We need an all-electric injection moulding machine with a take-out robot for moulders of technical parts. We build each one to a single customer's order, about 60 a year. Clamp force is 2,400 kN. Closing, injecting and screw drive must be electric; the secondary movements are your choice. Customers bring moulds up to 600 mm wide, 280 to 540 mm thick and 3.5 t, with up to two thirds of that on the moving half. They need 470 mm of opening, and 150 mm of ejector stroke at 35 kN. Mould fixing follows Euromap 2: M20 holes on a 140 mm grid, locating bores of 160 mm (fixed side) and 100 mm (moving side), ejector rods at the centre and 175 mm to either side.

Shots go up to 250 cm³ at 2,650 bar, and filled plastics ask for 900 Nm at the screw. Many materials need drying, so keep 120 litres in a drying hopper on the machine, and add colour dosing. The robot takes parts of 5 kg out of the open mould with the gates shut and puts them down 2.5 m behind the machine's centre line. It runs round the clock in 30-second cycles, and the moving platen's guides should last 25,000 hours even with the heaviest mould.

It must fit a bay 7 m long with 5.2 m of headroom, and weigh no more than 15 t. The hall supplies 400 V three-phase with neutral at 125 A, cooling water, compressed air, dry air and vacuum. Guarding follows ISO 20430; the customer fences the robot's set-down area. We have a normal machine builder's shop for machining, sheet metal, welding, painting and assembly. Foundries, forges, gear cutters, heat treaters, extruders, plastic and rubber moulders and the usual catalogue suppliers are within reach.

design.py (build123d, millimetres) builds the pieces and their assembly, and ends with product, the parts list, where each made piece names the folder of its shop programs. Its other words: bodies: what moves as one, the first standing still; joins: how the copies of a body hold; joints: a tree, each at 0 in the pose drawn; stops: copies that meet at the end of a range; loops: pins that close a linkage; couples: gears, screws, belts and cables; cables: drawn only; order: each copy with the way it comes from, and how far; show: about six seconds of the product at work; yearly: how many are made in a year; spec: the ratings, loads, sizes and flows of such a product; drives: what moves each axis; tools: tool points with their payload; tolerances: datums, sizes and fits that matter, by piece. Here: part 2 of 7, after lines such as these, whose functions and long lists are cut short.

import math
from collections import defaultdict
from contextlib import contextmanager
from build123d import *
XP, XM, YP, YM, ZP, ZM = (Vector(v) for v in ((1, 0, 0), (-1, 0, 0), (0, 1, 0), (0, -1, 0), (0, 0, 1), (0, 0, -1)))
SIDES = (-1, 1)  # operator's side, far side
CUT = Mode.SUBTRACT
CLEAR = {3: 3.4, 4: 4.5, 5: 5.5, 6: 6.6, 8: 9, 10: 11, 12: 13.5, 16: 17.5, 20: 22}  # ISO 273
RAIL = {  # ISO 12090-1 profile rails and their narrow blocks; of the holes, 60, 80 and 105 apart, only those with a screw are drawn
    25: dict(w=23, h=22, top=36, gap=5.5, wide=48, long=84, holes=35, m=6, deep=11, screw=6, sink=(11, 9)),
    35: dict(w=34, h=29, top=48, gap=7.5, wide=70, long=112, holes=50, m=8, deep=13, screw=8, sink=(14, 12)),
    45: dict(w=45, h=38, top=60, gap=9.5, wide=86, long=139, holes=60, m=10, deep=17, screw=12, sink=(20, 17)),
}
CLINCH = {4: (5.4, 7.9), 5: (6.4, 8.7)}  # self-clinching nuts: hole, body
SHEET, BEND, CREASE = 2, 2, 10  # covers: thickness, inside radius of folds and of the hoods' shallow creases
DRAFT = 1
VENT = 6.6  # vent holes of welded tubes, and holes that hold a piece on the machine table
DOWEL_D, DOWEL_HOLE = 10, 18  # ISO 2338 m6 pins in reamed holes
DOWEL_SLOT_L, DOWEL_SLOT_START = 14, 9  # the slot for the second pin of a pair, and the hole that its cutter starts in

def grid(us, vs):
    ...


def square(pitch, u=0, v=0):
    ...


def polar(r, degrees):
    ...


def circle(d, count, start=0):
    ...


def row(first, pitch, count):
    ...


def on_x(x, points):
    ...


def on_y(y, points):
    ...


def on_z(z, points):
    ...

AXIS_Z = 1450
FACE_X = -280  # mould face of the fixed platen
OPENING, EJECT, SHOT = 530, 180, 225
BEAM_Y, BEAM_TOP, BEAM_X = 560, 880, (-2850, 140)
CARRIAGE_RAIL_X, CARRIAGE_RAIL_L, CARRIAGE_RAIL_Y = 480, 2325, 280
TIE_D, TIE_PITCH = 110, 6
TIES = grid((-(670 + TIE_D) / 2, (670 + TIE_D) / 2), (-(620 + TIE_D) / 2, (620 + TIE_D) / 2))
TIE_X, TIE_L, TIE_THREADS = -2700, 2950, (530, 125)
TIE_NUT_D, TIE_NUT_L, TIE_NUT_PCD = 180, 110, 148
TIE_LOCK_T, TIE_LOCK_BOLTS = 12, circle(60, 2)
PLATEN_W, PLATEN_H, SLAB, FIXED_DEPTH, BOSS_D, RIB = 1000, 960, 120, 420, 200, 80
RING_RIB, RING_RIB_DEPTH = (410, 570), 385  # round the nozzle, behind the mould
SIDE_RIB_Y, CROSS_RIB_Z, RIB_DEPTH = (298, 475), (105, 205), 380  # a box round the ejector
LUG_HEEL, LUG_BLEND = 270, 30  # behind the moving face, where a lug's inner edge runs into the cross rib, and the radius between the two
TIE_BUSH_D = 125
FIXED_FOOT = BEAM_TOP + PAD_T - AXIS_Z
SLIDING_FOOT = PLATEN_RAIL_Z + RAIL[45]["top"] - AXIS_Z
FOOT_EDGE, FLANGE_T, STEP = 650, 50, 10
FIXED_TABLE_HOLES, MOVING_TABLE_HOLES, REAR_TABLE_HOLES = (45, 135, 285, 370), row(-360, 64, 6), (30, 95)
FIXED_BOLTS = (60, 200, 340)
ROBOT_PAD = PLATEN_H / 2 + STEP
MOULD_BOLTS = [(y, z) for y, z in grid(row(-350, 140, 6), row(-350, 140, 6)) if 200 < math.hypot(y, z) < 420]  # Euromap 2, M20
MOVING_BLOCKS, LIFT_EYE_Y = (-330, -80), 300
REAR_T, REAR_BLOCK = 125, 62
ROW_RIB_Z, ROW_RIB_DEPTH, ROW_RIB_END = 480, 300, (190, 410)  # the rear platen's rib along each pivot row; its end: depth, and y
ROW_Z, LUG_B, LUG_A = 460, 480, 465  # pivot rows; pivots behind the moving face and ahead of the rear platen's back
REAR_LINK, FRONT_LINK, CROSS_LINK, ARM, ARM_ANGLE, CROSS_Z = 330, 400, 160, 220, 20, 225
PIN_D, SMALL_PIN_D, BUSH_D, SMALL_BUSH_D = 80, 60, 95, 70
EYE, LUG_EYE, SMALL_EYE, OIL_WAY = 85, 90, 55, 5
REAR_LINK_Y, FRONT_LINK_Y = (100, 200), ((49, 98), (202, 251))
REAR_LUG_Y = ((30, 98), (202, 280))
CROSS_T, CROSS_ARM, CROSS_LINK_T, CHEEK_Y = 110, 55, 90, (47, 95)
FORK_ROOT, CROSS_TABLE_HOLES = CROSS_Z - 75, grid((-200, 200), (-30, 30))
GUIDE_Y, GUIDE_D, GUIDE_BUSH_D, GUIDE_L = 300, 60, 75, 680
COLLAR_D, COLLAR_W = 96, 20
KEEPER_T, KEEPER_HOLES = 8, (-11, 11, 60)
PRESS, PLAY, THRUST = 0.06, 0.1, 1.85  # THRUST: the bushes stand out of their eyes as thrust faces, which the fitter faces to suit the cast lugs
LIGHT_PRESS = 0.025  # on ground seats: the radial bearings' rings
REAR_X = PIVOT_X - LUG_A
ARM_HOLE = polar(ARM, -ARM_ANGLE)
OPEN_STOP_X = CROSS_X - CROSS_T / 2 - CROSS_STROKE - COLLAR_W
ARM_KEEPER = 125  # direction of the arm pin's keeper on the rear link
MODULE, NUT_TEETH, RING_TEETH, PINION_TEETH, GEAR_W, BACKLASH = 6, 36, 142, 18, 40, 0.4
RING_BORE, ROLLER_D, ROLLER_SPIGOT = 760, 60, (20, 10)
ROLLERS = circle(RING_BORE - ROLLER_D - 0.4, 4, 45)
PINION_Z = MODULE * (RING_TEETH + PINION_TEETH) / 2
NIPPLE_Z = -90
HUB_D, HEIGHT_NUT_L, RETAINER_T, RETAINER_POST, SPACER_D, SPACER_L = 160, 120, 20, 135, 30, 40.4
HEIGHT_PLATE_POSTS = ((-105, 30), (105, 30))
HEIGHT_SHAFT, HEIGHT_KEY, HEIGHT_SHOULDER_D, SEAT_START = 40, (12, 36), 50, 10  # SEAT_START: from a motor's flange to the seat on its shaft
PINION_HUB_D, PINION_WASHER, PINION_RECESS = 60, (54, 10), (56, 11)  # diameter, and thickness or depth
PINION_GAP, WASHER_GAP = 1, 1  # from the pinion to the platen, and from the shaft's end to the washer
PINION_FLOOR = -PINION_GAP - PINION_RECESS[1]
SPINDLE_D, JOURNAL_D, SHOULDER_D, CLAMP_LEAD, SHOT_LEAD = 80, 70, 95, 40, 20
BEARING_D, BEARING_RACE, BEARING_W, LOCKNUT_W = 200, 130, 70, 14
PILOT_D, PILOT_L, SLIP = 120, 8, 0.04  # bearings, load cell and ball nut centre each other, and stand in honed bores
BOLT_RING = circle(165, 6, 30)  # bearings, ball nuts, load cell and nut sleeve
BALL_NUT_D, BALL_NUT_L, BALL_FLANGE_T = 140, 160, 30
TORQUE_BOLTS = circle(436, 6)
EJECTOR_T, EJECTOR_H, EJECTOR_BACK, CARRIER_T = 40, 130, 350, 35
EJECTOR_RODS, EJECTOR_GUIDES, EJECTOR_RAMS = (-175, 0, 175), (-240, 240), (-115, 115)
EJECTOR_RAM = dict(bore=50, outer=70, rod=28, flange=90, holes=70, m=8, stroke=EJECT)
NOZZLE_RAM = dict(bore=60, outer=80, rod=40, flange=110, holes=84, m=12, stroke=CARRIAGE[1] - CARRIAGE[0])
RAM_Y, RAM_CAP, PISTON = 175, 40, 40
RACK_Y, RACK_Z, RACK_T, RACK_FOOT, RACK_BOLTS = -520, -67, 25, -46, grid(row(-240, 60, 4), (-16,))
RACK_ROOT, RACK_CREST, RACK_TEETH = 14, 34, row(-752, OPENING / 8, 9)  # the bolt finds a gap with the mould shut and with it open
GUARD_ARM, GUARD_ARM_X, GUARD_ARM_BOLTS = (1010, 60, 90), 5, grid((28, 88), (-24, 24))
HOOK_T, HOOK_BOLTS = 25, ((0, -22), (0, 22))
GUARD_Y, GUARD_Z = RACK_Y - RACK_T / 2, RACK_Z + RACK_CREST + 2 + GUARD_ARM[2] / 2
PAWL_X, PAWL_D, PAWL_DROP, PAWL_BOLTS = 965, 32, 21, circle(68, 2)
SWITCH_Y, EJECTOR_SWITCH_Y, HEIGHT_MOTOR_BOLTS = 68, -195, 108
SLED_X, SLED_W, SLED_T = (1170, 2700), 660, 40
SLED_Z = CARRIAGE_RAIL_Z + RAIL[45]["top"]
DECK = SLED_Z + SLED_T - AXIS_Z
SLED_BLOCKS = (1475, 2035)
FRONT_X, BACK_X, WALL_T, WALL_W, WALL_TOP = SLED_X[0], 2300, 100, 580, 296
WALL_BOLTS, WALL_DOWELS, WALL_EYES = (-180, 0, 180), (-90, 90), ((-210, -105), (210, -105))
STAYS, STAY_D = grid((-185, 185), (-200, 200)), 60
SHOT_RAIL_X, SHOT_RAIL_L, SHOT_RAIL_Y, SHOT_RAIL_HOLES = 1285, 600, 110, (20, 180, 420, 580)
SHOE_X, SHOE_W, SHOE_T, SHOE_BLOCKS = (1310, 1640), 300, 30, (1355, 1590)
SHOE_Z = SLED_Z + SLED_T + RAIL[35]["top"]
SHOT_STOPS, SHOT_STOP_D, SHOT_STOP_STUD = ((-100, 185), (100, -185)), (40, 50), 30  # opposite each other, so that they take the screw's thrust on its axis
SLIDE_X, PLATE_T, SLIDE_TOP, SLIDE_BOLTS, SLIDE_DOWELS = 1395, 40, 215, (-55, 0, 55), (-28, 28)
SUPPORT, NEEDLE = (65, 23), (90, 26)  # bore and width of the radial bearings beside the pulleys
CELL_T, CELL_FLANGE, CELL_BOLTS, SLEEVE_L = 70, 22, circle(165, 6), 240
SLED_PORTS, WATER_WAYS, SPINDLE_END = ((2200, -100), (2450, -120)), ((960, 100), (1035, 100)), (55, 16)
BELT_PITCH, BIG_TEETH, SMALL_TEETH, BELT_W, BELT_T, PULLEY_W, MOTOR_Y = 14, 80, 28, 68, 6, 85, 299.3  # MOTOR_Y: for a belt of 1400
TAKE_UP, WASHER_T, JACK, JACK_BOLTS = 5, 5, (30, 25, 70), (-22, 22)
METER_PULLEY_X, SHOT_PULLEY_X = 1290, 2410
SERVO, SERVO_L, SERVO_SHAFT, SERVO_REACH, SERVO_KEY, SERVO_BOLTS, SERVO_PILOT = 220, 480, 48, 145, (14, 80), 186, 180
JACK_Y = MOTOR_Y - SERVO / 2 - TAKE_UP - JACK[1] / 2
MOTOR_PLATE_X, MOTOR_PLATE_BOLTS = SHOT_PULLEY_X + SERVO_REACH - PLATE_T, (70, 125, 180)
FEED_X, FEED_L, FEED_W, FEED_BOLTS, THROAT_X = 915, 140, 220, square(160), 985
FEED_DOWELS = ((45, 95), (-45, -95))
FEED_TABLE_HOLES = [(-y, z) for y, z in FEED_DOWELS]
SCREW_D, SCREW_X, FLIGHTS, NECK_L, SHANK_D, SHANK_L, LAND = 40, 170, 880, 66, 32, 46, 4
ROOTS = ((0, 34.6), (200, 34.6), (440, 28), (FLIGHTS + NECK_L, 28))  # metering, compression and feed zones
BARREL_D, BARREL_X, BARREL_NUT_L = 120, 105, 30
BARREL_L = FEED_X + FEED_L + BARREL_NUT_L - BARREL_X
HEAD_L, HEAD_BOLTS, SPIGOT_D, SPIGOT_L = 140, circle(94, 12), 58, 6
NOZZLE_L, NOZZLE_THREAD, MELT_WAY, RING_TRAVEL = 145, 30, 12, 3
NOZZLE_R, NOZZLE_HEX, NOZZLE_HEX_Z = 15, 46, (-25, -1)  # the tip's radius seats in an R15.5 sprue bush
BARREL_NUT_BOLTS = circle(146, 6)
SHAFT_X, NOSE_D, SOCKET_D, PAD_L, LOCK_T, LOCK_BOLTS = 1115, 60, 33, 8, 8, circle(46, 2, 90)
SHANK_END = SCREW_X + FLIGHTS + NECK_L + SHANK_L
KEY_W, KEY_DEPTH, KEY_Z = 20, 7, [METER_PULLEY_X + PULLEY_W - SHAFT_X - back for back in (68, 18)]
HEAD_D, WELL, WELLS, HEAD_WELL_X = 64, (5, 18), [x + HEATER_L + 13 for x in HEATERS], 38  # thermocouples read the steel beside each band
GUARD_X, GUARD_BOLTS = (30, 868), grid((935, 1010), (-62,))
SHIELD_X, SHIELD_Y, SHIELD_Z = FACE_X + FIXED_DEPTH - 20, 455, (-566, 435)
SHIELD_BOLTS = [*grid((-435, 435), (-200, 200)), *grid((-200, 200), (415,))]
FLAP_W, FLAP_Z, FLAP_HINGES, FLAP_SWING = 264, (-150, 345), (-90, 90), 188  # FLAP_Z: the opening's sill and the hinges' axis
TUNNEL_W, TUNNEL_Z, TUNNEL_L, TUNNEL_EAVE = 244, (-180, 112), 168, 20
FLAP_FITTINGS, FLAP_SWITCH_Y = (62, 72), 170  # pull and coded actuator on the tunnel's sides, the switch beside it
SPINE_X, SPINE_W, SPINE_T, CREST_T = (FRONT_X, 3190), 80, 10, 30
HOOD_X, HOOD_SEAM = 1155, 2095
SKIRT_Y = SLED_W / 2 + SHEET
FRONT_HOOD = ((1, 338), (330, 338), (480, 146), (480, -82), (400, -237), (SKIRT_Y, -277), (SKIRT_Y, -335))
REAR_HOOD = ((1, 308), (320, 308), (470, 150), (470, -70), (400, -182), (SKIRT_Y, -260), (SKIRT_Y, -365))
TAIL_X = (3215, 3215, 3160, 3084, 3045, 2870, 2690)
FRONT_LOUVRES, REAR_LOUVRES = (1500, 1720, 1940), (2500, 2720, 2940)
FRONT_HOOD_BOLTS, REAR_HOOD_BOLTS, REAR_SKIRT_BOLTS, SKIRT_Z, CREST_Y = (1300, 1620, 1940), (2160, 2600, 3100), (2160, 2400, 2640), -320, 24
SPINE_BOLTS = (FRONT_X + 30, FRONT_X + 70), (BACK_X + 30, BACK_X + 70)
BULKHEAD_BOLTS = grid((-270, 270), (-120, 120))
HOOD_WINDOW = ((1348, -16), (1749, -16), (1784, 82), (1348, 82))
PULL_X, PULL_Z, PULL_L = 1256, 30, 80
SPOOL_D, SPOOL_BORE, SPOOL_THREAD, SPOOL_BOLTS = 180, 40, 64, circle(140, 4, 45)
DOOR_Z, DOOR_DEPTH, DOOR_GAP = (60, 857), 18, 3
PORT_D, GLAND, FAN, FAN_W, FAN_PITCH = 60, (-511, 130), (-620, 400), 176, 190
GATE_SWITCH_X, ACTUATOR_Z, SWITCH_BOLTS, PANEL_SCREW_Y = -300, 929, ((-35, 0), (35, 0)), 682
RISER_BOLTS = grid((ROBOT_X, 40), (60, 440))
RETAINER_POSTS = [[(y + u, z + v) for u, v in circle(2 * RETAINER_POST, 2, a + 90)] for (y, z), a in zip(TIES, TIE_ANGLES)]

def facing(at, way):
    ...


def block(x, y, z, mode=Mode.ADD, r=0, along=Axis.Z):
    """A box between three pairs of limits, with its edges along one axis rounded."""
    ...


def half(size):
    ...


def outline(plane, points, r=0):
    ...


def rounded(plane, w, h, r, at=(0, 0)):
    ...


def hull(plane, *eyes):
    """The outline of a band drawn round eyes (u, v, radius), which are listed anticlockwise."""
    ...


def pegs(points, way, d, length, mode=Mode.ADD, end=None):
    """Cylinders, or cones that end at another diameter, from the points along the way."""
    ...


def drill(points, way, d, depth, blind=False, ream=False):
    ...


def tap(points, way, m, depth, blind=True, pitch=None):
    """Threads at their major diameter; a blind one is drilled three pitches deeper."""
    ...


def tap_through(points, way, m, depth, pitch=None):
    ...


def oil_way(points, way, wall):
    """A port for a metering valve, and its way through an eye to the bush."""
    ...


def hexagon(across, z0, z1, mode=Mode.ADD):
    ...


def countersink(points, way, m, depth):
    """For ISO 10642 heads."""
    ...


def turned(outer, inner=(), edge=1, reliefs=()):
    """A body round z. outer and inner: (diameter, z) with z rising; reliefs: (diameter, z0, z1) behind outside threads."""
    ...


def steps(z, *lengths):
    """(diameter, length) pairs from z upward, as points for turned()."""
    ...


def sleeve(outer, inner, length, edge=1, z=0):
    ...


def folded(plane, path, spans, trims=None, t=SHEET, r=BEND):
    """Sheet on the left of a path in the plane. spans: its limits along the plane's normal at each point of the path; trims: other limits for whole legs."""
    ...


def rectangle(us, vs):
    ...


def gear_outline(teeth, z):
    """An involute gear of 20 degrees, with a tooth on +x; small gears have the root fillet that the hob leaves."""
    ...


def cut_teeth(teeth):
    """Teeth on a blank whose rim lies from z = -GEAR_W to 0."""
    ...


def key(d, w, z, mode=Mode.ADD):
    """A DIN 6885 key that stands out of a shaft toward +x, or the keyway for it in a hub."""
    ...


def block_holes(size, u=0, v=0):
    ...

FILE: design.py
# ================================================================ clamp
def slab(way, w=PLATEN_W, h=PLATEN_H, depth=SLAB):
    extrude(rounded(facing((0, 0, 0), way), w, h, 40), depth, taper=DRAFT)


def clamping_ears(x):
    """Ears that hold a casting on the machine table while its faces are milled."""
    for s in SIDES:
        for z in (-200, 200):
            block(x, (s * (PLATEN_W / 2 - 20), s * (PLATEN_W / 2 + 30)), (z - 25, z + 25), r=8, along=Axis.X)


def ear_holes(x):
    return on_x(x, grid(half(PLATEN_W + 32), (-212, -188, 188, 212)))


def table_holes(xs, z):
    return on_z(z, grid(xs, half(2 * FOOT_EDGE - 28)))


def sliding_foot(x, inner, side):
    """A flange that stands on the rail blocks, with its pad."""
    block(x, (side * inner, side * FOOT_EDGE), (SLIDING_FOOT + STEP, SLIDING_FOOT + FLANGE_T))
    block(x, (side * (BEAM_Y - 46), side * (BEAM_Y + 46)), (SLIDING_FOOT, SLIDING_FOOT + 2 * STEP))


def fixed_platen_casting():
    with BuildPart() as platen:
        slab(XP)
        extrude(rounded(Plane.YZ.offset(SLAB), PLATEN_W - 30, PLATEN_H - 24, 100), FIXED_DEPTH - SLAB - 20, taper=DRAFT)
        extrude(rounded(Plane.YZ.offset(FIXED_DEPTH - 20), PLATEN_W - 30 - 2 * RIB, PLATEN_H - 24 - 2 * RIB, 60), SLAB + 20 - FIXED_DEPTH, taper=DRAFT, mode=CUT)
        pegs(on_x(SLAB, TIES), XP, BOSS_D, FIXED_DEPTH - SLAB, end=BOSS_D - 10)
        pegs([(SLAB, 0, 0)], XP, RING_RIB[1], RING_RIB_DEPTH - SLAB, end=RING_RIB[1] - 10)
        for y, z in TIES:  # ribs from the ring to the tie bars
            rib = Plane((SLAB, 0, 0), x_dir=(0, y, z), z_dir=XP)
            extrude(outline(rib, rectangle((RING_RIB[0] / 2, math.hypot(y, z)), half(RIB))), RING_RIB_DEPTH - SLAB, taper=DRAFT)
        pegs([(SLAB, 0, 0)], XP, RING_RIB[0], RING_RIB_DEPTH - SLAB, CUT, end=RING_RIB[0] + 10)
        for s in SIDES:
            block((20, FIXED_DEPTH - 25), (s * 300, s * 470), (FIXED_FOOT + STEP, -430))
            block((20, FIXED_DEPTH - 25), (s * 440, s * FOOT_EDGE), (FIXED_FOOT + STEP, FIXED_FOOT + FLANGE_T + STEP))
            block((20, FIXED_DEPTH - 25), (s * (BEAM_Y - 60), s * (BEAM_Y + 60)), (FIXED_FOOT, FIXED_FOOT + 2 * STEP))
        block((15, FIXED_DEPTH - 25), (20, 475), (430, ROBOT_PAD))
        clamping_ears((30, 60))
    return platen.part


def make_fixed_platen():
    with BuildPart() as platen:
        add(fixed_platen_casting())
        drill(on_x(0, TIES), XP, TIE_D + 0.5, FIXED_DEPTH)
        drill([(0, 0, 0)], XP, 160, SLAB, ream=True)  # Euromap 2 centring bore
        tap(on_x(0, MOULD_BOLTS), XP, 20, 45)
        tap([(FIXED_DEPTH, y + u, z + v) for y, z in TIES for u, v in circle(TIE_NUT_PCD, 2)], XM, 12, 26)
        tap([(SLAB, s * RAM_Y, 0) for s in SIDES], XM, 30, 48)
        tap(on_x(SHIELD_X - FACE_X, SHIELD_BOLTS), XM, 6, 14)
        tap([(x - FACE_X, y, ROBOT_PAD) for x, y in RISER_BOLTS], ZM, 20, 36)
        drill(on_z(FIXED_FOOT, grid(FIXED_BOLTS, half(2 * BEAM_Y))), ZP, CLEAR[20], FLANGE_T + STEP)
        drill(ear_holes(30), XP, VENT, 30)
        drill(table_holes(FIXED_TABLE_HOLES, FIXED_FOOT + STEP), ZP, VENT, FLANGE_T)
    return platen.part


def moving_platen_casting():
    with BuildPart() as platen:
        slab(XM)
        pegs([(-SLAB, y, z) for y, z in TIES if z > 0], XM, BOSS_D, 180, end=BOSS_D - 6)
        for s in SIDES:
            extrude(rounded(facing((-SLAB, s * sum(SIDE_RIB_Y) / 2, 0), XM), SIDE_RIB_Y[1] - SIDE_RIB_Y[0], 620, 20), RIB_DEPTH - SLAB - 10, taper=DRAFT)
            extrude(rounded(facing((-SLAB, 0, s * sum(CROSS_RIB_Z) / 2), XM), sum(SIDE_RIB_Y), CROSS_RIB_Z[1] - CROSS_RIB_Z[0], 20), RIB_DEPTH - SLAB - 80, taper=DRAFT)
            block((-380, -20), (s * 290, s * 495), (SLIDING_FOOT + STEP - 4, -255), r=30, along=Axis.X)
            sliding_foot((-380, -20), 440, s)
            pegs([(-SLAB / 2, s * LIFT_EYE_Y, PLATEN_H / 2 - 10)], ZP, 90, ROW_Z + 100 - PLATEN_H / 2, end=80)  # for eye bolts
            for v in SIDES:  # lugs that lead the toggle's force toward the middle of the mould; they stand on the whole depth of the cross ribs
                eyes = [(-LUG_B, v * ROW_Z, LUG_EYE), (-LUG_HEEL, v * 150, 20), (-80, v * 150, 20), (-80, v * 450, 20)]
                extrude(hull(Plane.XZ.offset(-s * sum(REAR_LINK_Y) / 2), *eyes[::v]), (REAR_LINK_Y[1] - REAR_LINK_Y[0]) / 2, both=True)
        roots = platen.edges().filter_by(lambda edge: edge.center().X < -SLAB - 5 and REAR_LINK_Y[0] - 1 < abs(edge.center().Y) < REAR_LINK_Y[1] + 1)
        fillet([edge for edge in roots if sum(CROSS_RIB_Z) / 2 < abs(edge.center().Z) < CROSS_RIB_Z[1]], LUG_BLEND)
        block((-280, -20), (RACK_Y, -460), (RACK_Z + RACK_FOOT, RACK_Z + 25))
        clamping_ears((-60, -30))
        pegs(on_x(0, TIES), XM, TIE_D + 6, 380, CUT)
    return platen.part


def make_moving_platen():
    with BuildPart() as platen:
        add(moving_platen_casting())
        drill([(0, 0, 0)], XM, 100, SLAB, ream=True)  # centring bore H7
        drill([(0, y, 0) for y in EJECTOR_RODS if y], XM, 27, SLAB)
        tap(on_x(0, MOULD_BOLTS), XM, 20, 45)
        tap([(-SLAB, y, 0) for y in EJECTOR_GUIDES], XP, 24, 40)
        drill([(-LUG_B, -REAR_LINK_Y[1], v * ROW_Z) for v in SIDES], YP, BUSH_D, 2 * REAR_LINK_Y[1], ream=True)
        drill([(*p, SLIDING_FOOT) for x in MOVING_BLOCKS for s in SIDES for p in block_holes(45, x, s * BEAM_Y)], ZP, CLEAR[RAIL[45]["m"]], FLANGE_T)
        tap([(x, RACK_Y, RACK_Z + z) for x, z in RACK_BOLTS], YP, 16, 30)
        for v in SIDES:
            oil_way([(-LUG_B, s * sum(REAR_LINK_Y) / 2, v * (ROW_Z + LUG_EYE)) for s in SIDES], ZM * v, LUG_EYE - BUSH_D / 2)
        tap([(-SLAB / 2, s * LIFT_EYE_Y, ROW_Z + 90) for s in SIDES], ZM, 24, 45)
        drill(ear_holes(-60), XP, VENT, 30)
        drill(table_holes(MOVING_TABLE_HOLES, SLIDING_FOOT + STEP), ZP, VENT, FLANGE_T - STEP)
    return platen.part


def rear_platen_casting():
    corner = [(PLATEN_W / 2, 470), (360, 560)]
    rib = [(90, ROW_RIB_END[1]), ROW_RIB_END, (ROW_RIB_DEPTH, REAR_LUG_Y[1][1])]
    with BuildPart() as platen:
        extrude(outline(Plane.YZ, [(u * y, v * z) for u, v in ((1, 1), (-1, 1), (-1, -1), (1, -1)) for y, z in corner[:: u * v]], 40), REAR_T, taper=DRAFT)
        for s in SIDES:
            sliding_foot((15, REAR_T - 15), 400, s)
            for y0, y1 in REAR_LUG_Y:
                for v in SIDES:
                    eyes = [(LUG_A, v * ROW_Z, LUG_EYE), (90, v * 535, 15), (90, v * 320, 15)]
                    extrude(hull(Plane.XZ.offset(-s * (y0 + y1) / 2), *eyes[::v]), (y1 - y0) / 2, both=True)
        for v in SIDES:  # ribs that tie each row's lugs together, and lead their force out to the tie bars
            extrude(outline(Plane.XY.offset(v * ROW_RIB_Z), [*rib, *((x, -y) for x, y in rib[::-1])]), RIB / 2, both=True)
        clamping_ears((30, 60))
        block((GUARD_ARM_X, REAR_T - GUARD_ARM_X), (GUARD_Y + GUARD_ARM[1] / 2, -480), (GUARD_Z - 50, GUARD_Z + 50))
    return platen.part


def make_rear_platen():
    edge = REAR_LUG_Y[1][1]
    with BuildPart() as platen:
        add(rear_platen_casting())
        drill(on_x(0, TIES), XP, TIE_BUSH_D, REAR_T, ream=True)
        drill([(0, 0, 0)], XP, PILOT_D, REAR_T, ream=True)
        drill(on_x(0, ROLLERS), XP, ROLLER_SPIGOT[0], ROLLER_SPIGOT[1] + 2, blind=True, ream=True)
        tap(on_x(0, ROLLERS), XP, 12, 44)
        drill([(0, s * GUIDE_Y, 0) for s in SIDES], XP, GUIDE_D, REAR_T, ream=True)
        drill([(LUG_A, -edge, v * ROW_Z) for v in SIDES], YP, PIN_D, 2 * edge, ream=True)
        tap([(LUG_A - KEEPER_HOLES[2], -edge, v * ROW_Z) for v in SIDES], YP, 8, 16)
        tap(on_x(0, BOLT_RING), XP, 12, 26)
        tap(on_x(0, TORQUE_BOLTS), XP, 16, 30)
        tap([(GUARD_ARM_X + x, GUARD_Y + GUARD_ARM[1] / 2, GUARD_Z + z) for x, z in GUARD_ARM_BOLTS], YP, 20, 36)
        tap(on_x(0, [*(p for pair in RETAINER_POSTS for p in pair), *((y, PINION_Z + z) for y, z in HEIGHT_PLATE_POSTS)]), XP, 12, 26)
        drill([(*p, SLIDING_FOOT) for s in SIDES for p in block_holes(45, REAR_BLOCK, s * BEAM_Y)], ZP, CLEAR[RAIL[45]["m"]], FLANGE_T)
        drill(ear_holes(30), XP, VENT, 30)
        drill(table_holes(REAR_TABLE_HOLES, SLIDING_FOOT + STEP), ZP, VENT, FLANGE_T - STEP)
    return platen.part


def make_tie_bar():
    with BuildPart() as bar:
        sleeve(TIE_D, 0, TIE_L, 2)
        tap(on_z(TIE_L, TIE_LOCK_BOLTS), ZM, 12, 24)
    return bar.part


def make_tie_bar_lock():
    """Keeps a bar from turning with its height nut."""
    with BuildPart() as plate:
        extrude(rounded(Plane.XY, TIE_NUT_D, 50, 20), TIE_LOCK_T)
        drill(on_z(0, [*circle(TIE_NUT_PCD, 2), *TIE_LOCK_BOLTS]), ZP, CLEAR[12], TIE_LOCK_T)
    return plate.part


def make_tie_nut():
    with BuildPart() as nut:
        sleeve(TIE_NUT_D, TIE_D, TIE_NUT_L, 2)
        drill(on_z(0, circle(TIE_NUT_PCD, 2)), ZP, CLEAR[12], TIE_NUT_L)
    return nut.part


def make_height_nut():
    with BuildPart() as nut:
        turned(steps(-HEIGHT_NUT_L, (HUB_D - PLAY, HEIGHT_NUT_L - GEAR_W), (MODULE * (NUT_TEETH + 2), GEAR_W)), steps(-HEIGHT_NUT_L, (TIE_D, HEIGHT_NUT_L)))
        cut_teeth(NUT_TEETH)
        oil_way([((HUB_D - PLAY) / 2, 0, NIPPLE_Z)], XM, (HUB_D - TIE_D) / 2 + TIE_PITCH / 2)
    return nut.part


def make_ring_gear():
    with BuildPart() as ring:
        extrude(gear_outline(RING_TEETH, 0), GEAR_W, dir=ZM)
        pegs([(0, 0, 0)], ZM, RING_BORE, GEAR_W, CUT)
        drill(on_z(0, circle(RING_BORE + 36, 6)), ZM, VENT, GEAR_W)
    return ring.part


def make_height_pinion():
    """Slides onto its key; a washer in its recess draws its hub against the shaft's shoulder."""
    back, rim = SEAT_START - RETAINER_T - SPACER_L, PINION_GAP - GEAR_W
    with BuildPart() as pinion:
        outside = steps(back, (PINION_HUB_D, rim - back), (MODULE * (PINION_TEETH + 2), GEAR_W - 2 * PINION_GAP))
        turned(outside, steps(back, (HEIGHT_SHAFT, PINION_FLOOR - back), PINION_RECESS))
        cut_teeth(PINION_TEETH)
        key(HEIGHT_SHAFT, HEIGHT_KEY[0], (back, 0), CUT)
    return pinion.part


def end_washer(d, t, m):
    with BuildPart() as washer:
        sleeve(d, 0, t, 0.5)
        countersink([(0, 0, t)], ZM, m, t)
    return washer.part


def make_pinion_washer():
    return end_washer(*PINION_WASHER, 12)


def make_ring_guide():
    with BuildPart() as guide:
        d, length = ROLLER_SPIGOT
        turned(steps(-length, (d - SLIP, length), (ROLLER_D, GEAR_W)), steps(-length, (CLEAR[12], length + GEAR_W)), 0.5)
    return guide.part


def make_spacer():
    with BuildPart() as spacer:
        sleeve(SPACER_D, CLEAR[12], SPACER_L)
    return spacer.part


def make_retainer():
    """Holds a height nut, and with its lip the ring gear, on the rear platen."""
    with BuildPart() as plate:
        extrude(hull(Plane.XY, (0, -RETAINER_POST, 25), (10, 0, 100), (0, RETAINER_POST, 25), (-20, 0, 110)), RETAINER_T)
        pegs([(0, 0, 0)], ZP, HUB_D + 1, RETAINER_T, CUT)
        drill(on_z(0, circle(2 * RETAINER_POST, 2, 90)), ZP, CLEAR[12], RETAINER_T)
    return plate.part


def make_height_plate():
    with BuildPart() as plate:
        extrude(outline(Plane.XY, rectangle(half(260), (-66, 66)), 15), RETAINER_T)
        drill([(0, 0, 0)], ZP, 80, RETAINER_T, ream=True)
        drill(on_z(0, HEIGHT_PLATE_POSTS), ZP, CLEAR[12], RETAINER_T)
        tap_through(on_z(0, square(HEIGHT_MOTOR_BOLTS)), ZP, 8, RETAINER_T)
    return plate.part


def dog_bone(length, r, waist, t):
    pegs([(0, 0, 0), (length, 0, 0)], ZP, 2 * r, t)
    block((0, length), half(waist), (0, t))


def make_rear_link():
    t = REAR_LINK_Y[1] - REAR_LINK_Y[0]
    with BuildPart() as link:
        extrude(hull(Plane.XY, (0, 0, EYE), (*ARM_HOLE, SMALL_EYE), (REAR_LINK, 0, EYE)), t)
        drill([(0, 0, 0), (REAR_LINK, 0, 0)], ZP, BUSH_D, t, ream=True)
        drill([(*ARM_HOLE, 0)], ZP, SMALL_PIN_D, t, ream=True)
        oil_way([(x, EYE, t / 2) for x in (0, REAR_LINK)], YM, EYE - BUSH_D / 2)
        for z, way in ((0, ZP), (t, ZM)):
            tap([Vector(*ARM_HOLE, z) + Vector(polar(KEEPER_HOLES[2], ARM_KEEPER))], way, 8, 20)
    return link.part


def make_front_link():
    t = FRONT_LINK_Y[0][1] - FRONT_LINK_Y[0][0]
    with BuildPart() as link:
        dog_bone(FRONT_LINK, 80, 110, t)
        fillet([e for e in link.edges().filter_by(Axis.Z) if abs(abs(e.center().Y) - 55) < 0.1], 40)
        drill([(0, 0, 0), (FRONT_LINK, 0, 0)], ZP, PIN_D, t, ream=True)
        tap_through([(KEEPER_HOLES[2], 0, 0), (FRONT_LINK - KEEPER_HOLES[2], 0, 0)], ZP, 8, t)
    return link.part


def make_crosshead_link():
    with BuildPart() as link:
        extrude(hull(Plane.XY, (0, 0, SMALL_EYE), (CROSS_LINK, 0, SMALL_EYE)), CROSS_LINK_T)
        drill([(0, 0, 0), (CROSS_LINK, 0, 0)], ZP, SMALL_BUSH_D, CROSS_LINK_T, ream=True)
        oil_way([(x, SMALL_EYE, CROSS_LINK_T / 2) for x in (0, CROSS_LINK)], YM, SMALL_EYE - SMALL_BUSH_D / 2)
    return link.part


def crosshead_outline(stock=0):
    """stock: in the forks, for milling."""
    inner, outer = CHEEK_Y[0] - stock, CHEEK_Y[1]
    quarter = [(GUIDE_Y + CROSS_ARM, CROSS_ARM), (170, CROSS_ARM), (outer, 120), (outer, CROSS_Z + SMALL_EYE), (inner, CROSS_Z + SMALL_EYE), (inner, FORK_ROOT + stock)]
    with BuildSketch(Plane.YZ) as sketch:
        Polygon(*((u * y, v * z) for u, v in ((1, 1), (-1, 1), (-1, -1), (1, -1)) for y, z in quarter[:: u * v]), align=None)
        fillet([corner for corner in sketch.vertices() if abs(corner.X) > inner + 1 or abs(corner.Y) < CROSS_Z], 10)
    return sketch.sketch

def make_crosshead():
    outer = CHEEK_Y[1]
    with BuildPart() as head:
        extrude(crosshead_outline(), CROSS_T / 2, both=True)
        drill([(-CROSS_T / 2, 0, 0)], XP, BALL_NUT_D, CROSS_T, ream=True)
        drill([(-CROSS_T / 2, s * GUIDE_Y, 0) for s in SIDES], XP, GUIDE_BUSH_D, CROSS_T, ream=True)
        drill([(0, -outer, v * CROSS_Z) for v in SIDES], YP, SMALL_PIN_D, 2 * outer, ream=True)
        tap([(0, -outer, v * (CROSS_Z - KEEPER_HOLES[2])) for v in SIDES], YP, 8, 16)
        tap(on_x(CROSS_T / 2, BOLT_RING), XM, 12, 30)
        for way in (XP, XM):
            drill(on_x(-way.X * CROSS_T / 2, CROSS_TABLE_HOLES), way, VENT, CROSS_T / 2)
        oil_way([(0, s * GUIDE_Y, CROSS_ARM) for s in SIDES], ZM, CROSS_ARM - GUIDE_BUSH_D / 2)
    return head.part


def toggle_pin(d, length, ends=1):
    with BuildPart() as pin:
        sleeve(d - 0.04, 0, length, 2)
        for z, way in ((0, ZP), (length, ZM))[:ends]:
            tap([(x, 0, z) for x in KEEPER_HOLES[:2]], way, 8, 16)
    return pin.part


def make_rear_pin():
    return toggle_pin(PIN_D, 2 * REAR_LUG_Y[1][1])


def make_link_pin():
    return toggle_pin(PIN_D, 2 * FRONT_LINK_Y[1][1], 2)


def make_arm_pin():
    return toggle_pin(SMALL_PIN_D, 2 * REAR_LINK_Y[1], 2)


def make_crosshead_pin():
    return toggle_pin(SMALL_PIN_D, 2 * CHEEK_Y[1])


def make_keeper():
    with BuildPart() as keeper:
        extrude(hull(Plane.XY, (0, 0, 26), (KEEPER_HOLES[2], 0, 14)), KEEPER_T)
        pegs([(x, 0, 0) for x in KEEPER_HOLES], ZP, CLEAR[8], KEEPER_T, CUT)
    return keeper.part


def bush(outer, inner, length, proud=0):
    """With the hole by which its oil comes in."""
    with BuildPart() as part:
        sleeve(outer + PRESS, inner + PLAY, length + 2 * proud, z=-proud)
        drill([((outer + PRESS) / 2, 0, length / 2)], XM, OIL_WAY, (outer - inner) / 2 + 1)
    return part.part


def make_link_spacer():
    with BuildPart() as spacer:
        sleeve(95, PIN_D + 0.2, 2 * FRONT_LINK_Y[0][0])
    return spacer.part


def make_arm_spacer():
    with BuildPart() as spacer:
        sleeve(75, SMALL_PIN_D + 0.2, REAR_LINK_Y[0] - CHEEK_Y[0])
    return spacer.part


def make_toggle_bush():
    return bush(BUSH_D, PIN_D, REAR_LINK_Y[1] - REAR_LINK_Y[0], THRUST)


def make_small_bush():
    return bush(SMALL_BUSH_D, SMALL_PIN_D, CROSS_LINK_T, THRUST)


def make_guide_bush():
    return bush(GUIDE_BUSH_D, GUIDE_D + PRESS, CROSS_T)


def make_ejector_bush():
    return bush(50, 40, EJECTOR_T)


def make_tie_bar_bush():
    """Centres a bar, and with it its height nut, on the rear platen."""
    with BuildPart() as part:
        sleeve(TIE_BUSH_D + PRESS, TIE_D + 2 * PLAY, REAR_T - 4, z=2)
    return part.part


def make_guide_rod():
    with BuildPart() as rod:
        sleeve(GUIDE_D + PRESS, 0, GUIDE_L, 2)
        tap([(0, 0, GUIDE_L)], ZM, 20, 36)
    return rod.part


def make_stop_ring():
    """Backs the collar that ends the opening stroke."""
    with BuildPart() as ring:
        sleeve(COLLAR_D, GUIDE_D + 0.3, round(OPEN_STOP_X - REAR_X - REAR_T, 1))
    return ring.part


def make_end_cap():
    """Ends the closing stroke on the guide rods, and holds the pulley on the injection spindle."""
    with BuildPart() as cap:
        sleeve(COLLAR_D, CLEAR[20], COLLAR_W)
    return cap.part


def make_ejector_plate():
    with BuildPart() as plate:
        extrude(rounded(Plane.YZ, 570, EJECTOR_H, 30), EJECTOR_T)
        drill([(0, y, 0) for y in EJECTOR_GUIDES], XP, 50, EJECTOR_T, ream=True)
        tap_through([(0, y, 0) for y in EJECTOR_RODS], XP, 16, EJECTOR_T)
        tap_through([(0, y, 0) for y in EJECTOR_RAMS], XP, 20, EJECTOR_T)
        oil_way([(EJECTOR_T / 2, y, EJECTOR_H / 2) for y in EJECTOR_GUIDES], ZM, EJECTOR_H / 2 - 25)
    return plate.part


def make_ejector_carrier():
    with BuildPart() as plate:
        extrude(rounded(Plane.YZ, 550, 150, 30), CARRIER_T)
        drill([(0, y, 0) for y in EJECTOR_GUIDES], XP, CLEAR[16], CARRIER_T)
        drill([(0, y, 0) for y in EJECTOR_RAMS], XP, 32, CARRIER_T)
        tap_through([(0, *p) for y in EJECTOR_RAMS for p in square(EJECTOR_RAM["holes"], y)], XP, 8, CARRIER_T)
        tap_through([(0, EJECTOR_SWITCH_Y, 0)], XP, 18, CARRIER_T, 1)
    return plate.part


def make_ejector_guide():
    with BuildPart() as rod:
        turned(steps(0, (40, EJECTOR_BACK - SLAB), (24, 34)), reliefs=[(19.5, EJECTOR_BACK - SLAB, EJECTOR_BACK - SLAB + 6)])
        tap([(0, 0, 0)], ZP, 16, 30)
    return rod.part


def make_ejector_rod():
    with BuildPart() as rod:
        turned(steps(-28, (16, 28), (25, EJECTOR_BACK - EJECTOR_T)), reliefs=[(13, -4, 0)])
        drill([(12.5, 0, 25)], XM, 6, 25)  # for a tommy bar
    return rod.part


def make_guard_rack():
    """The ratchet bar of the mechanical closing guard: its ramps let the mould open, its steep faces stop it closing."""
    teeth = [p for x in RACK_TEETH for p in ((x, RACK_ROOT), (x + 18, RACK_CREST), (x + 30, RACK_CREST), (x + 30, RACK_ROOT))]
    with BuildPart() as rack:
        extrude(outline(Plane.XZ, [(-815, RACK_FOOT), (-815, RACK_ROOT), *teeth, (-25, RACK_ROOT), (-25, RACK_FOOT)]), RACK_T)
        drill(on_y(0, RACK_BOLTS), YM, CLEAR[16], RACK_T)
    return rack.part


def make_guard_arm():
    """Guides the guard's bolt, and leads its load back to the rear platen"""
    length, w, h = GUARD_ARM
    with BuildPart() as arm:
        block((0, length), half(w), half(h))
        drill(on_y(-w / 2, GUARD_ARM_BOLTS), YP, CLEAR[20], w)
        drill([(PAWL_X, 0, h / 2)], ZM, PAWL_D, h, ream=True)
        tap([(PAWL_X + x, y, h / 2) for x, y in PAWL_BOLTS], ZM, 6, 12)
        tap(on_x(length, HOOK_BOLTS), XM, 12, 20)
    return arm.part


def make_rack_hook():
    """Reaches under the rack from the arm's end, so that the two can't bend apart under load"""
    _, w, h = GUARD_ARM
    foot, inner, outer = RACK_Z + RACK_FOOT - 1 - GUARD_Z, -w / 2 - 3, -w / 2 - 38
    with BuildPart() as hook:
        extrude(outline(Plane.YZ, [(w / 2, h / 2), (outer, h / 2), (outer, foot - 30), (RACK_T / 2 - 3, foot - 30), (RACK_T / 2 - 3, foot), (inner, foot), (inner, -h / 2), (w / 2, -h / 2)], 3), HOOK_T)
        drill(on_x(0, HOOK_BOLTS), XP, CLEAR[12], HOOK_T)
    return hook.part


# ================================================================ injection unit
def wall_dowels(origin=0):
    return grid([x + WALL_T / 2 - origin for x in (FRONT_X, BACK_X)], WALL_DOWELS)


def dowel_holes(points, way, depth=DOWEL_HOLE):
    drill(points, way, DOWEL_D, depth, blind=True, ream=True)


def make_sled():
    with BuildPart() as sled:
        x0 = SLED_X[0]
        block((0, SLED_X[1] - x0), half(SLED_W), (0, SLED_T))
        drill([(*p, 0) for x in SLED_BLOCKS for s in SIDES for p in block_holes(45, x - x0, s * CARRIAGE_RAIL_Y)], ZP, CLEAR[RAIL[45]["m"]], SLED_T)
        drill(on_z(0, grid([x + WALL_T / 2 - x0 for x in (FRONT_X, BACK_X)], WALL_BOLTS)), ZP, CLEAR[16], SLED_T)
        drill(on_z(0, wall_dowels(x0)), ZP, DOWEL_D, SLED_T, ream=True)
        drill(on_z(0, grid([MOTOR_PLATE_X + PLATE_T / 2 - x0], MOTOR_PLATE_BOLTS)), ZP, CLEAR[16], SLED_T)
        tap(on_z(SLED_T, grid([SHOT_RAIL_X + x - x0 for x in SHOT_RAIL_HOLES], half(2 * SHOT_RAIL_Y))), ZM, 8, 18)
        drill([(x - x0, y, 0) for x, y in SLED_PORTS], ZP, PORT_D, SLED_T)
        tap([(SLED_X[1] - 20 - x0, s * 80, SLED_T) for s in SIDES], ZM, 6, 12)
        for s in SIDES:
            tap([(x - x0, s * SLED_W / 2, AXIS_Z + SKIRT_Z - SLED_Z) for x in (*FRONT_HOOD_BOLTS, *REAR_SKIRT_BOLTS)], YM * s, 6, 12)
    return sled.part


def housing_wall():
    w = WALL_W / 2
    extrude(outline(Plane.YZ, [(-w, DECK), (w, DECK), (w, WALL_TOP - 70), (w - 70, WALL_TOP), (70 - w, WALL_TOP), (-w, WALL_TOP - 70)]), WALL_T)
    drill([(0, 0, 0)], XP, PILOT_D - LIGHT_PRESS, WALL_T, ream=True)
    dowel_holes([(WALL_T / 2, y, DECK) for y in WALL_DOWELS], ZP)
    drill(on_x(0, STAYS), XP, CLEAR[20], WALL_T)
    tap([(WALL_T / 2, y, DECK) for y in WALL_BOLTS], ZP, 16, 34)
    tap([(x - FRONT_X, 0, WALL_TOP) for x in SPINE_BOLTS[0]], ZM, 8, 24)


def make_front_wall():
    with BuildPart() as wall:
        housing_wall()
        tap(on_x(WALL_T, SHOT_STOPS), XM, 20, SHOT_STOP_STUD + 4)
        dowel_holes(on_x(0, FEED_DOWELS), XP)
        tap(on_x(0, WALL_EYES), XP, 16, 31)
        tap(on_x(0, FEED_BOLTS), XP, 20, 50)
        tap([(0, *p) for s in SIDES for p in square(NOZZLE_RAM["holes"], s * RAM_Y)], XP, 12, 26)
        tap(on_x(0, BULKHEAD_BOLTS), XP, 6, 12)
    return wall.part


def make_back_wall():
    with BuildPart() as wall:
        housing_wall()
        tap(on_x(0, SHOT_STOPS), XP, 20, SHOT_STOP_STUD + 4)
        tap(on_x(0, BOLT_RING), XP, 12, 26)
    return wall.part


def shot_stop(d, length):
    """Stands on a wall of the housing, and ends the stroke on the slide plate."""
    with BuildPart() as stop:
        turned(steps(-SHOT_STOP_STUD, (20, SHOT_STOP_STUD), (d, length)), reliefs=[(16.4, -5, 0)])
        drill([(d / 2, 0, length - 20)], XM, 8, d)  # for a tommy bar
    return stop.part


def make_front_stop():
    return shot_stop(SHOT_STOP_D[0], SLIDE_X - FRONT_X - WALL_T)


def make_rear_stop():
    return shot_stop(SHOT_STOP_D[1], BACK_X - SLIDE_X - PLATE_T - SHOT)


def make_stay():
    length = BACK_X - FRONT_X - WALL_T
    with BuildPart() as stay:
        pegs([(0, 0, 0)], XP, STAY_D, length)
        tap([(0, 0, 0)], XP, 20, 45)
        tap([(length, 0, 0)], XM, 20, 45)
    return stay.part


def make_slide_shoe():
    x0 = SHOE_X[0]
    with BuildPart() as shoe:
        block((0, SHOE_X[1] - x0), half(SHOE_W), (0, SHOE_T))
        drill([(*p, 0) for x in SHOE_BLOCKS for s in SIDES for p in block_holes(35, x - x0, s * SHOT_RAIL_Y)], ZP, CLEAR[8], SHOE_T)
        drill([(SLIDE_X + PLATE_T / 2 - x0, y, 0) for y in SLIDE_BOLTS], ZP, CLEAR[12], SHOE_T)
        drill([(SLIDE_X + PLATE_T / 2 - x0, y, 0) for y in SLIDE_DOWELS], ZP, DOWEL_D, SHOE_T, ream=True)
    return shoe.part


def servo_seat(side):
    """The motor shifts in its holes, so that its jack screw can tension the belt."""
    pegs([(0, side * MOTOR_Y, 0)], XP, SERVO_PILOT + 2 * TAKE_UP + 2, PLATE_T, CUT)
    drill(on_x(0, square(SERVO_BOLTS, side * MOTOR_Y)), XP, 12 + 2 * TAKE_UP, PLATE_T)
    tap([(PLATE_T, side * JACK_Y, z) for z in JACK_BOLTS], XM, 10, 20)


def make_jack_block():
    deep, w, h = JACK
    with BuildPart() as jack:
        block((0, deep), half(w), half(h))
        drill([(0, 0, z) for z in JACK_BOLTS], XP, CLEAR[10], deep)
        tap_through([(deep / 2, -w / 2, 0)], YP, 12, w)
    return jack.part


def make_slide_plate():
    foot, far = SHOE_Z + SHOE_T - AXIS_Z, -MOTOR_Y - 120
    with BuildPart() as plate:
        extrude(outline(Plane.YZ, [(-145, foot), (145, foot), (145, 120), (40, SLIDE_TOP), (-145, SLIDE_TOP), (-145, 120), (far, 120), (far, -120), (-145, -120)]), PLATE_T)
        drill([(0, 0, 0)], XP, PILOT_D - LIGHT_PRESS, PLATE_T, ream=True)
        dowel_holes([(PLATE_T / 2, y, foot) for y in SLIDE_DOWELS], ZP, DOWEL_HOLE + 5)
        drill(on_x(0, BOLT_RING), XP, CLEAR[12], PLATE_T)
        servo_seat(-1)
        tap([(PLATE_T / 2, y, foot) for y in SLIDE_BOLTS], ZP, 12, 26)
    return plate.part


def make_motor_plate():
    with BuildPart() as plate:
        extrude(outline(Plane.YZ, [(40, DECK), (320, DECK), (320, -190), (MOTOR_Y + 120, -120), (MOTOR_Y + 120, 120), (MOTOR_Y - 120, 120), (40, -160)]), PLATE_T)
        servo_seat(1)
        tap([(PLATE_T / 2, y, DECK) for y in MOTOR_PLATE_BOLTS], ZP, 16, 34)
    return plate.part


def make_drive_shaft():
    seat = METER_PULLEY_X + PULLEY_W - SHAFT_X
    collar = SLIDE_X + PLATE_T - SHAFT_X - seat
    with BuildPart() as shaft:
        turned(steps(0, (NOSE_D, seat - PULLEY_W), (JOURNAL_D - 0.03, PULLEY_W), (NEEDLE[0] + LIGHT_PRESS, collar), (JOURNAL_D, BEARING_W + 20)), edge=0.4)
        drill([(0, 0, 0)], ZP, SOCKET_D, SHANK_END - SHAFT_X + PAD_L, blind=True)
        hexagon(SHANK_D + PLAY, 0, SHANK_END - SHAFT_X + 1, CUT)
        tap(on_z(0, LOCK_BOLTS), ZP, 6, 12)
        extrude(hull(Plane.YZ.offset(JOURNAL_D / 2 - KEY_DEPTH), *((0, z, KEY_W / 2) for z in KEY_Z)), KEY_W / 2, mode=CUT)  # DIN 6885 keyway
    return shaft.part


def make_thrust_pad():
    """Seats in the cone of the drive shaft's socket, and bears the screw's end."""
    with BuildPart() as pad:
        turned([(SOCKET_D - 0.2, 0), *((d, PAD_L + 0.3 * (SOCKET_D - d)) for d in (SOCKET_D - 0.2, 4))], edge=0.5)
    return pad.part


def make_screw_lock():
    """A fork round the screw's neck, which draws the screw back with the shaft."""
    slot = ROOTS[-1][1] + 0.6
    with BuildPart() as fork:
        pegs([(0, 0, 0)], ZP, NOSE_D + 8, LOCK_T)
        extrude(hull(Plane.XY, (0, 0, slot / 2), (NOSE_D, 0, slot / 2)), LOCK_T, mode=CUT)
        drill(on_z(0, LOCK_BOLTS), ZP, CLEAR[6], LOCK_T)
    return fork.part


def make_nut_sleeve():
    with BuildPart() as tube:
        sleeve(BEARING_D, PILOT_D, SLEEVE_L, 1)
        tap(on_z(0, CELL_BOLTS), ZP, 12, 30)
        tap(on_z(SLEEVE_L, BOLT_RING), ZM, 12, 30)
    return tube.part


def square_block(length, bore, ream):
    block((0, length), half(FEED_W), half(FEED_W))
    drill([(0, 0, 0)], XP, bore, length, ream=ream)
    drill(on_x(0, FEED_BOLTS), XP, CLEAR[20], length)


def make_feed_block():
    with BuildPart() as feed:
        square_block(FEED_L, BARREL_D + PLAY, True)
        dowel_holes(on_x(FEED_L, FEED_DOWELS), XM)
        tap([(THROAT_X - FEED_X, 0, FEED_W / 2)], ZM, SPOOL_THREAD, 24, pitch=2)
        drill([(THROAT_X - FEED_X, 0, FEED_W / 2)], ZM, SPOOL_BORE, FEED_W / 2 - 20)
        tap(on_x(FEED_L, BARREL_NUT_BOLTS), XM, 8, 20)
        tap_through([(THROAT_X - FEED_X, 0, -FEED_W / 2)], ZP, 16, (FEED_W - BARREL_D) / 2 + 1)  # this screw keeps the barrel from turning
        for s in SIDES:
            tap([(x - FEED_X, s * FEED_W / 2, z) for x, z in GUARD_BOLTS], YM * s, 6, 10)
            drill([(x - FEED_X, y, s * FEED_W / 2) for x, y in WATER_WAYS], ZM * s, 10, FEED_W / 2)  # cooling water
            tap([(x - FEED_X, y, s * FEED_W / 2) for x, y in WATER_WAYS], ZM * s, 12, 12, pitch=1.5)
    return feed.part


def make_feed_spacer():
    """On each face a hole locates it on one dowel, and a slot that points at the hole clocks it on the other."""
    length, (hole, slot) = FRONT_X - FEED_X - FEED_L, FEED_DOWELS
    with BuildPart() as spacer:
        square_block(length, 175, False)
        for x, way in ((0, XP), (length, XM)):
            dowel_holes([(x, *hole)], way)
            drill([(x, *slot)], way, DOWEL_SLOT_START, DOWEL_HOLE, blind=True)
            with BuildSketch(Plane((x, *slot), x_dir=Vector(0, *hole) - Vector(0, *slot), z_dir=way)):
                SlotOverall(DOWEL_SLOT_L, DOWEL_D + SLIP)
            extrude(amount=DOWEL_HOLE, mode=CUT)
            drill(on_x(x, FEED_TABLE_HOLES), way, VENT, length / 2)
        drill([(length / 2, 0, -FEED_W / 2)], ZP, 10, 24)  # drains what works back along the screw
    return spacer.part


def thermocouple_wells(r, zs):
    drill([(0, r, z) for z in zs], YM, *WELL, blind=True)
    tap([(0, r, z) for z in zs], YM, 8, 10, pitch=1)


def make_barrel():
    with BuildPart() as barrel:
        turned(steps(0, (BARREL_D, BARREL_L)), steps(0, (SPIGOT_D, SPIGOT_L), (SCREW_D - 1, BARREL_L - SPIGOT_L)), 0.5)
        for z, way in ((0, ZP), (BARREL_L, ZM)):
            drill([(0, 0, z)], way, SCREW_D, BARREL_L / 2, ream=True)
        drill([(0, BARREL_D / 2, THROAT_X - BARREL_X)], YM, SPOOL_BORE - 4, BARREL_D / 2 - 4)
        drill([(0, -BARREL_D / 2, THROAT_X - BARREL_X)], YP, 16.5, 12, blind=True)
        tap(on_z(0, HEAD_BOLTS), ZP, 12, 30)
        thermocouple_wells(BARREL_D / 2, [x - BARREL_X for x in WELLS])
    return barrel.part


def make_barrel_nut():
    with BuildPart() as nut:
        sleeve(170, BARREL_D, BARREL_NUT_L)
        drill(on_z(0, BARREL_NUT_BOLTS), ZP, CLEAR[8], BARREL_NUT_L)
    return nut.part


def make_barrel_head():
    """It bears on the barrel with its spigot alone, which so seals against the melt."""
    with BuildPart() as head:
        turned(steps(-HEAD_L, (HEAD_D, HEAD_L - 45), (BARREL_D, 44), (SPIGOT_D - 0.15, SPIGOT_L + 1)), [(MELT_WAY, -HEAD_L), (MELT_WAY, -35), (SCREW_D, 0), (SCREW_D, SPIGOT_L)], 0.5)
        tap([(0, 0, -HEAD_L)], ZP, NOZZLE_THREAD, NOZZLE_THREAD, pitch=2)
        drill(on_z(-1, HEAD_BOLTS), ZM, CLEAR[12], 44)
        thermocouple_wells(HEAD_D / 2, [HEAD_WELL_X - BARREL_X])
    return head.part


def make_nozzle():
    """Its cone seals in the bottom of the head's tapped hole, drawn up by the hexagon, which stands clear."""
    m, (z0, z1), centre = NOZZLE_THREAD, NOZZLE_HEX_Z, NOZZLE_R - NOZZLE_L
    cone = [(d, m + 6 + 0.3 * (m - 2 - d)) for d in (m - 3, MELT_WAY)]
    tip = [(2 * r, centre + z) for r, z in (polar(NOZZLE_R, angle) for angle in (-85, -35))]
    with BuildPart() as nozzle:
        turned([*tip, (36, 20 - NOZZLE_L), (36, z0), (52, z0), (52, z1), (m, z1), (m, m - 4), (m - 3, m - 2.5), *cone], reliefs=[(m - 3, z1, 4)])
        with BuildSketch(Plane.XZ):
            with BuildLine():
                ends = [(d / 2, z) for d, z in tip]
                RadiusArc(*ends, -NOZZLE_R)
                Polyline(ends[1], (0, ends[1][1]), (0, ends[0][1]), ends[0])
            make_face()
        revolve(axis=Axis.Z)
        with BuildSketch(Plane.XY.offset(z0)):
            Circle(NOZZLE_HEX)
            RegularPolygon(NOZZLE_HEX / 2, 6, major_radius=False, mode=CUT)
        extrude(amount=z1 - z0, mode=CUT)
        drill([(0, 0, cone[1][1])], ZM, MELT_WAY, cone[1][1] + NOZZLE_L - 20, blind=True)
        drill([(0, 0, -NOZZLE_L)], ZP, 4, 24)
    return nozzle.part


def make_screw_tip():
    with BuildPart() as tip:
        turned([(4, -90), (36, -64), (36, -40), (24, -40), (24, -8), (16, -8), (16, 25)], edge=0.5, reliefs=[(13, -8, -3)])
        drill(on_z(-40, circle(29, 6)), ZM, 4, 40)  # the melt passes here
    return tip.part


def make_check_ring():
    with BuildPart() as ring:
        sleeve(SCREW_D - PLAY, 31, 32 - RING_TRAVEL, 0.5, z=-40)
    return ring.part


def make_ring_seat():
    with BuildPart() as seat:
        sleeve(36, 16.2, 8, 0.5, z=-8)
    return seat.part


def make_barrel_guard():
    w = FEED_W / 2 + SHEET
    with BuildPart() as guard:
        folded(Plane.YZ, [(w, -80), (w, 52), (62, 102), (-62, 102), (-w, 52), (-w, -80)], tuple(x - FEED_X for x in GUARD_X), {k: (GUARD_X[0] - FEED_X, 115) for k in (0, 4)})
        pegs([(x - FEED_X, -w, z) for x, z in GUARD_BOLTS], YP, CLEAR[6], 2 * w, CUT)
    return guard.part


def flap_screws(reach):
    """reach: from the hinges' axis, upward."""
    return [(y + v, FLAP_Z[1] + reach) for y in FLAP_HINGES for v in (-9, 9)]


def flap_switch_screws():
    return [(FLAP_SWITCH_Y, FLAP_FITTINGS[1] + z) for z, _ in SWITCH_BOLTS]


def make_purge_shield():
    """Shuts the fixed platen's pocket, into which the nozzle purges, and the gap under the platen."""
    with BuildPart() as shield:
        block((0, SHEET), half(2 * SHIELD_Y), SHIELD_Z)
        block((0, SHEET), half(FLAP_W + 2 * DOOR_GAP), (FLAP_Z[0], FLAP_Z[1] + DOOR_GAP / 2), CUT)
        pegs(on_x(0, TIES), XP, BOSS_D, SHEET, CUT)
        pegs([(0, s * RAM_Y, 0) for s in SIDES], XP, NOZZLE_RAM["rod"] + 6, SHEET, CUT)
        pegs(on_x(0, SHIELD_BOLTS), XP, CLEAR[6], SHEET, CUT)
        drill(on_x(0, flap_screws(12)), XP, CLINCH[4][0], SHEET)
        drill(on_x(0, flap_switch_screws()), XP, CLINCH[5][0], SHEET)
    return shield.part


def make_purge_flap():
    w = TUNNEL_W / 2 - 6
    with BuildPart() as flap:
        block((0, SHEET), half(FLAP_W), (FLAP_Z[0] + DOOR_GAP, FLAP_Z[1] - DOOR_GAP / 2))
        block((0, SHEET), (-w, w), (TUNNEL_Z[0], TUNNEL_Z[1] - 6), CUT, TUNNEL_EAVE + 5, Axis.X)
        drill(on_x(0, flap_screws(-17)), XP, CLINCH[4][0], SHEET)
    return flap.part


def make_purge_tunnel():
    """Laps the barrel guard over the carriage's whole stroke; its legs stop the flap on the shield."""
    w, (z0, z1), (x, z) = TUNNEL_W / 2, TUNNEL_Z, FLAP_FITTINGS
    with BuildPart() as tunnel:
        side = [(w, z0), (w, z1 - TUNNEL_EAVE), (w - TUNNEL_EAVE, z1)]
        folded(Plane.YZ, [*side, *((-u, v) for u, v in side[::-1])], (0, TUNNEL_L))
        pegs([(x + u, -w, z) for u in half(PULL_L)], YP, CLEAR[5], SHEET, CUT)
        drill([(x + u, w, z) for u, _ in SWITCH_BOLTS], YM, CLINCH[5][0], SHEET)
    return tunnel.part


def make_spine():
    x0 = SPINE_X[0]
    with BuildPart() as spine:
        block((0, SPINE_X[1] - x0), half(SPINE_W), (0, SPINE_T))
        drill([(x - x0, 0, 0) for x in SPINE_BOLTS[0]], ZP, CLEAR[8], SPINE_T)
        countersink([(x - x0, 0, SPINE_T) for x in SPINE_BOLTS[1]], ZM, 8, SPINE_T)
        countersink([(SPINE_X[1] - 40 - x0, s * 20, SPINE_T) for s in SIDES], ZM, 5, SPINE_T)
        tap_through(on_z(0, grid([x - x0 for x in REAR_HOOD_BOLTS], half(2 * CREST_Y))), ZP, 6, SPINE_T)
    return spine.part


def make_crest():
    x0 = SPINE_X[0]
    with BuildPart() as crest:
        block((0, HOOD_SEAM - 2 - x0), half(SPINE_W), (0, CREST_T))
        countersink([(x - x0, 0, CREST_T) for x in SPINE_BOLTS[0]], ZM, 8, CREST_T)
        tap(on_z(CREST_T, grid([x - x0 for x in FRONT_HOOD_BOLTS], half(2 * CREST_Y))), ZM, 6, 12)
    return crest.part


def hood_half(section, ends, side, top_bolts, skirt_bolts):
    """ends: where the shell begins and ends at each crease, in the machine's x."""
    folded(Plane.YZ, [(side * y, z) for y, z in section][::-side], [(a - HOOD_SEAM, b - HOOD_SEAM) for a, b in ends][::-side], r=CREASE)
    pegs([(x - HOOD_SEAM, side * CREST_Y, section[0][1]) for x in top_bolts], ZM, CLEAR[6], SHEET, CUT)
    pegs([(x - HOOD_SEAM, side * SKIRT_Y, SKIRT_Z) for x in skirt_bolts], YM * side, CLEAR[6], SHEET, CUT)


def louvres(section, xs):
    """Air for the motors, on the far side"""
    plane = Plane.XZ.offset(-section[2][0])
    extrude([hull(plane, (x - HOOD_SEAM - 90, z, 4), (x - HOOD_SEAM + 90, z, 4)).face() for x, z in grid(xs, row(-45, 24, 8))], SHEET, dir=YM, mode=CUT)


def make_near_front_hood():
    face = FRONT_HOOD[2][0]
    with BuildPart() as hood:
        hood_half(FRONT_HOOD, [(HOOD_X, HOOD_SEAM - 1)] * 7, -1, FRONT_HOOD_BOLTS, FRONT_HOOD_BOLTS)
        extrude(outline(Plane.XZ.offset(face), [(x - HOOD_SEAM, z) for x, z in HOOD_WINDOW], 3), SHEET, dir=YP, mode=CUT)
        pegs([(PULL_X - HOOD_SEAM, -face, PULL_Z + z) for z in half(PULL_L)], YP, CLEAR[5], SHEET, CUT)
    return hood.part


def make_far_front_hood():
    with BuildPart() as hood:
        hood_half(FRONT_HOOD, [(HOOD_X, HOOD_SEAM - 1)] * 7, 1, FRONT_HOOD_BOLTS, FRONT_HOOD_BOLTS)
        louvres(FRONT_HOOD, FRONT_LOUVRES)
    return hood.part


def rear_hood(side):
    with BuildPart() as hood:
        hood_half(REAR_HOOD, [(HOOD_SEAM + 1, x) for x in TAIL_X], side, REAR_HOOD_BOLTS, REAR_SKIRT_BOLTS)
        if side > 0:
            louvres(REAR_HOOD, REAR_LOUVRES)
    return hood.part


def make_near_rear_hood():
    return rear_hood(-1)


def make_far_rear_hood():
    return rear_hood(1)


def make_hood_pane():
    (x0, z0), _, (x1, z1), _ = HOOD_WINDOW
    with BuildPart() as pane:
        block((-15, x1 - x0 + 15), (0, 4), (-15, z1 - z0 + 15), r=5, along=Axis.Y)
    return pane.part


def make_bulkhead():
    side = [(y - 5, min(z, WALL_TOP + 36)) for y, z in FRONT_HOOD[1:-1]] + [(SKIRT_Y - 5, DECK + 2)]
    with BuildPart() as plate:
        extrude(outline(Plane.YZ, [*side, *((-y, z) for y, z in side[::-1])]), SHEET, dir=XM)
        block((-SHEET, 0), half(490), half(470), CUT, 20, Axis.X)
        pegs(on_x(0, BULKHEAD_BOLTS), XM, CLEAR[6], SHEET, CUT)
    return plate.part


def make_tail_plate():
    top, knee, foot, x0 = (3200, WALL_TOP - SHEET), (3035, REAR_HOOD[4][1]), (2760, DECK + SHEET), SLED_X[1]
    on = lambda a, b, z: (a[0] + (b[0] - a[0]) * (z - a[1]) / (b[1] - a[1]), z)
    path = [(top[0] - 70, top[1]), top, on(top, knee, REAR_HOOD[2][1]), on(top, knee, REAR_HOOD[3][1]), knee, on(knee, foot, REAR_HOOD[5][1]), foot, (x0 - 40, foot[1])]
    widths = [REAR_HOOD[1][0] + 10, REAR_HOOD[1][0] + 10, *(y for y, _ in REAR_HOOD[2:]), SKIRT_Y]
    with BuildPart() as plate:
        folded(Plane.XZ, [(x - x0, z) for x, z in path], [half(2 * w - 14) for w in widths])
        pegs([(SPINE_X[1] - 40 - x0, s * 20, WALL_TOP) for s in SIDES], ZM, CLEAR[5], SHEET, CUT)
        pegs([(-20, s * 80, DECK) for s in SIDES], ZP, CLEAR[6], SHEET, CUT)
    return plate.part
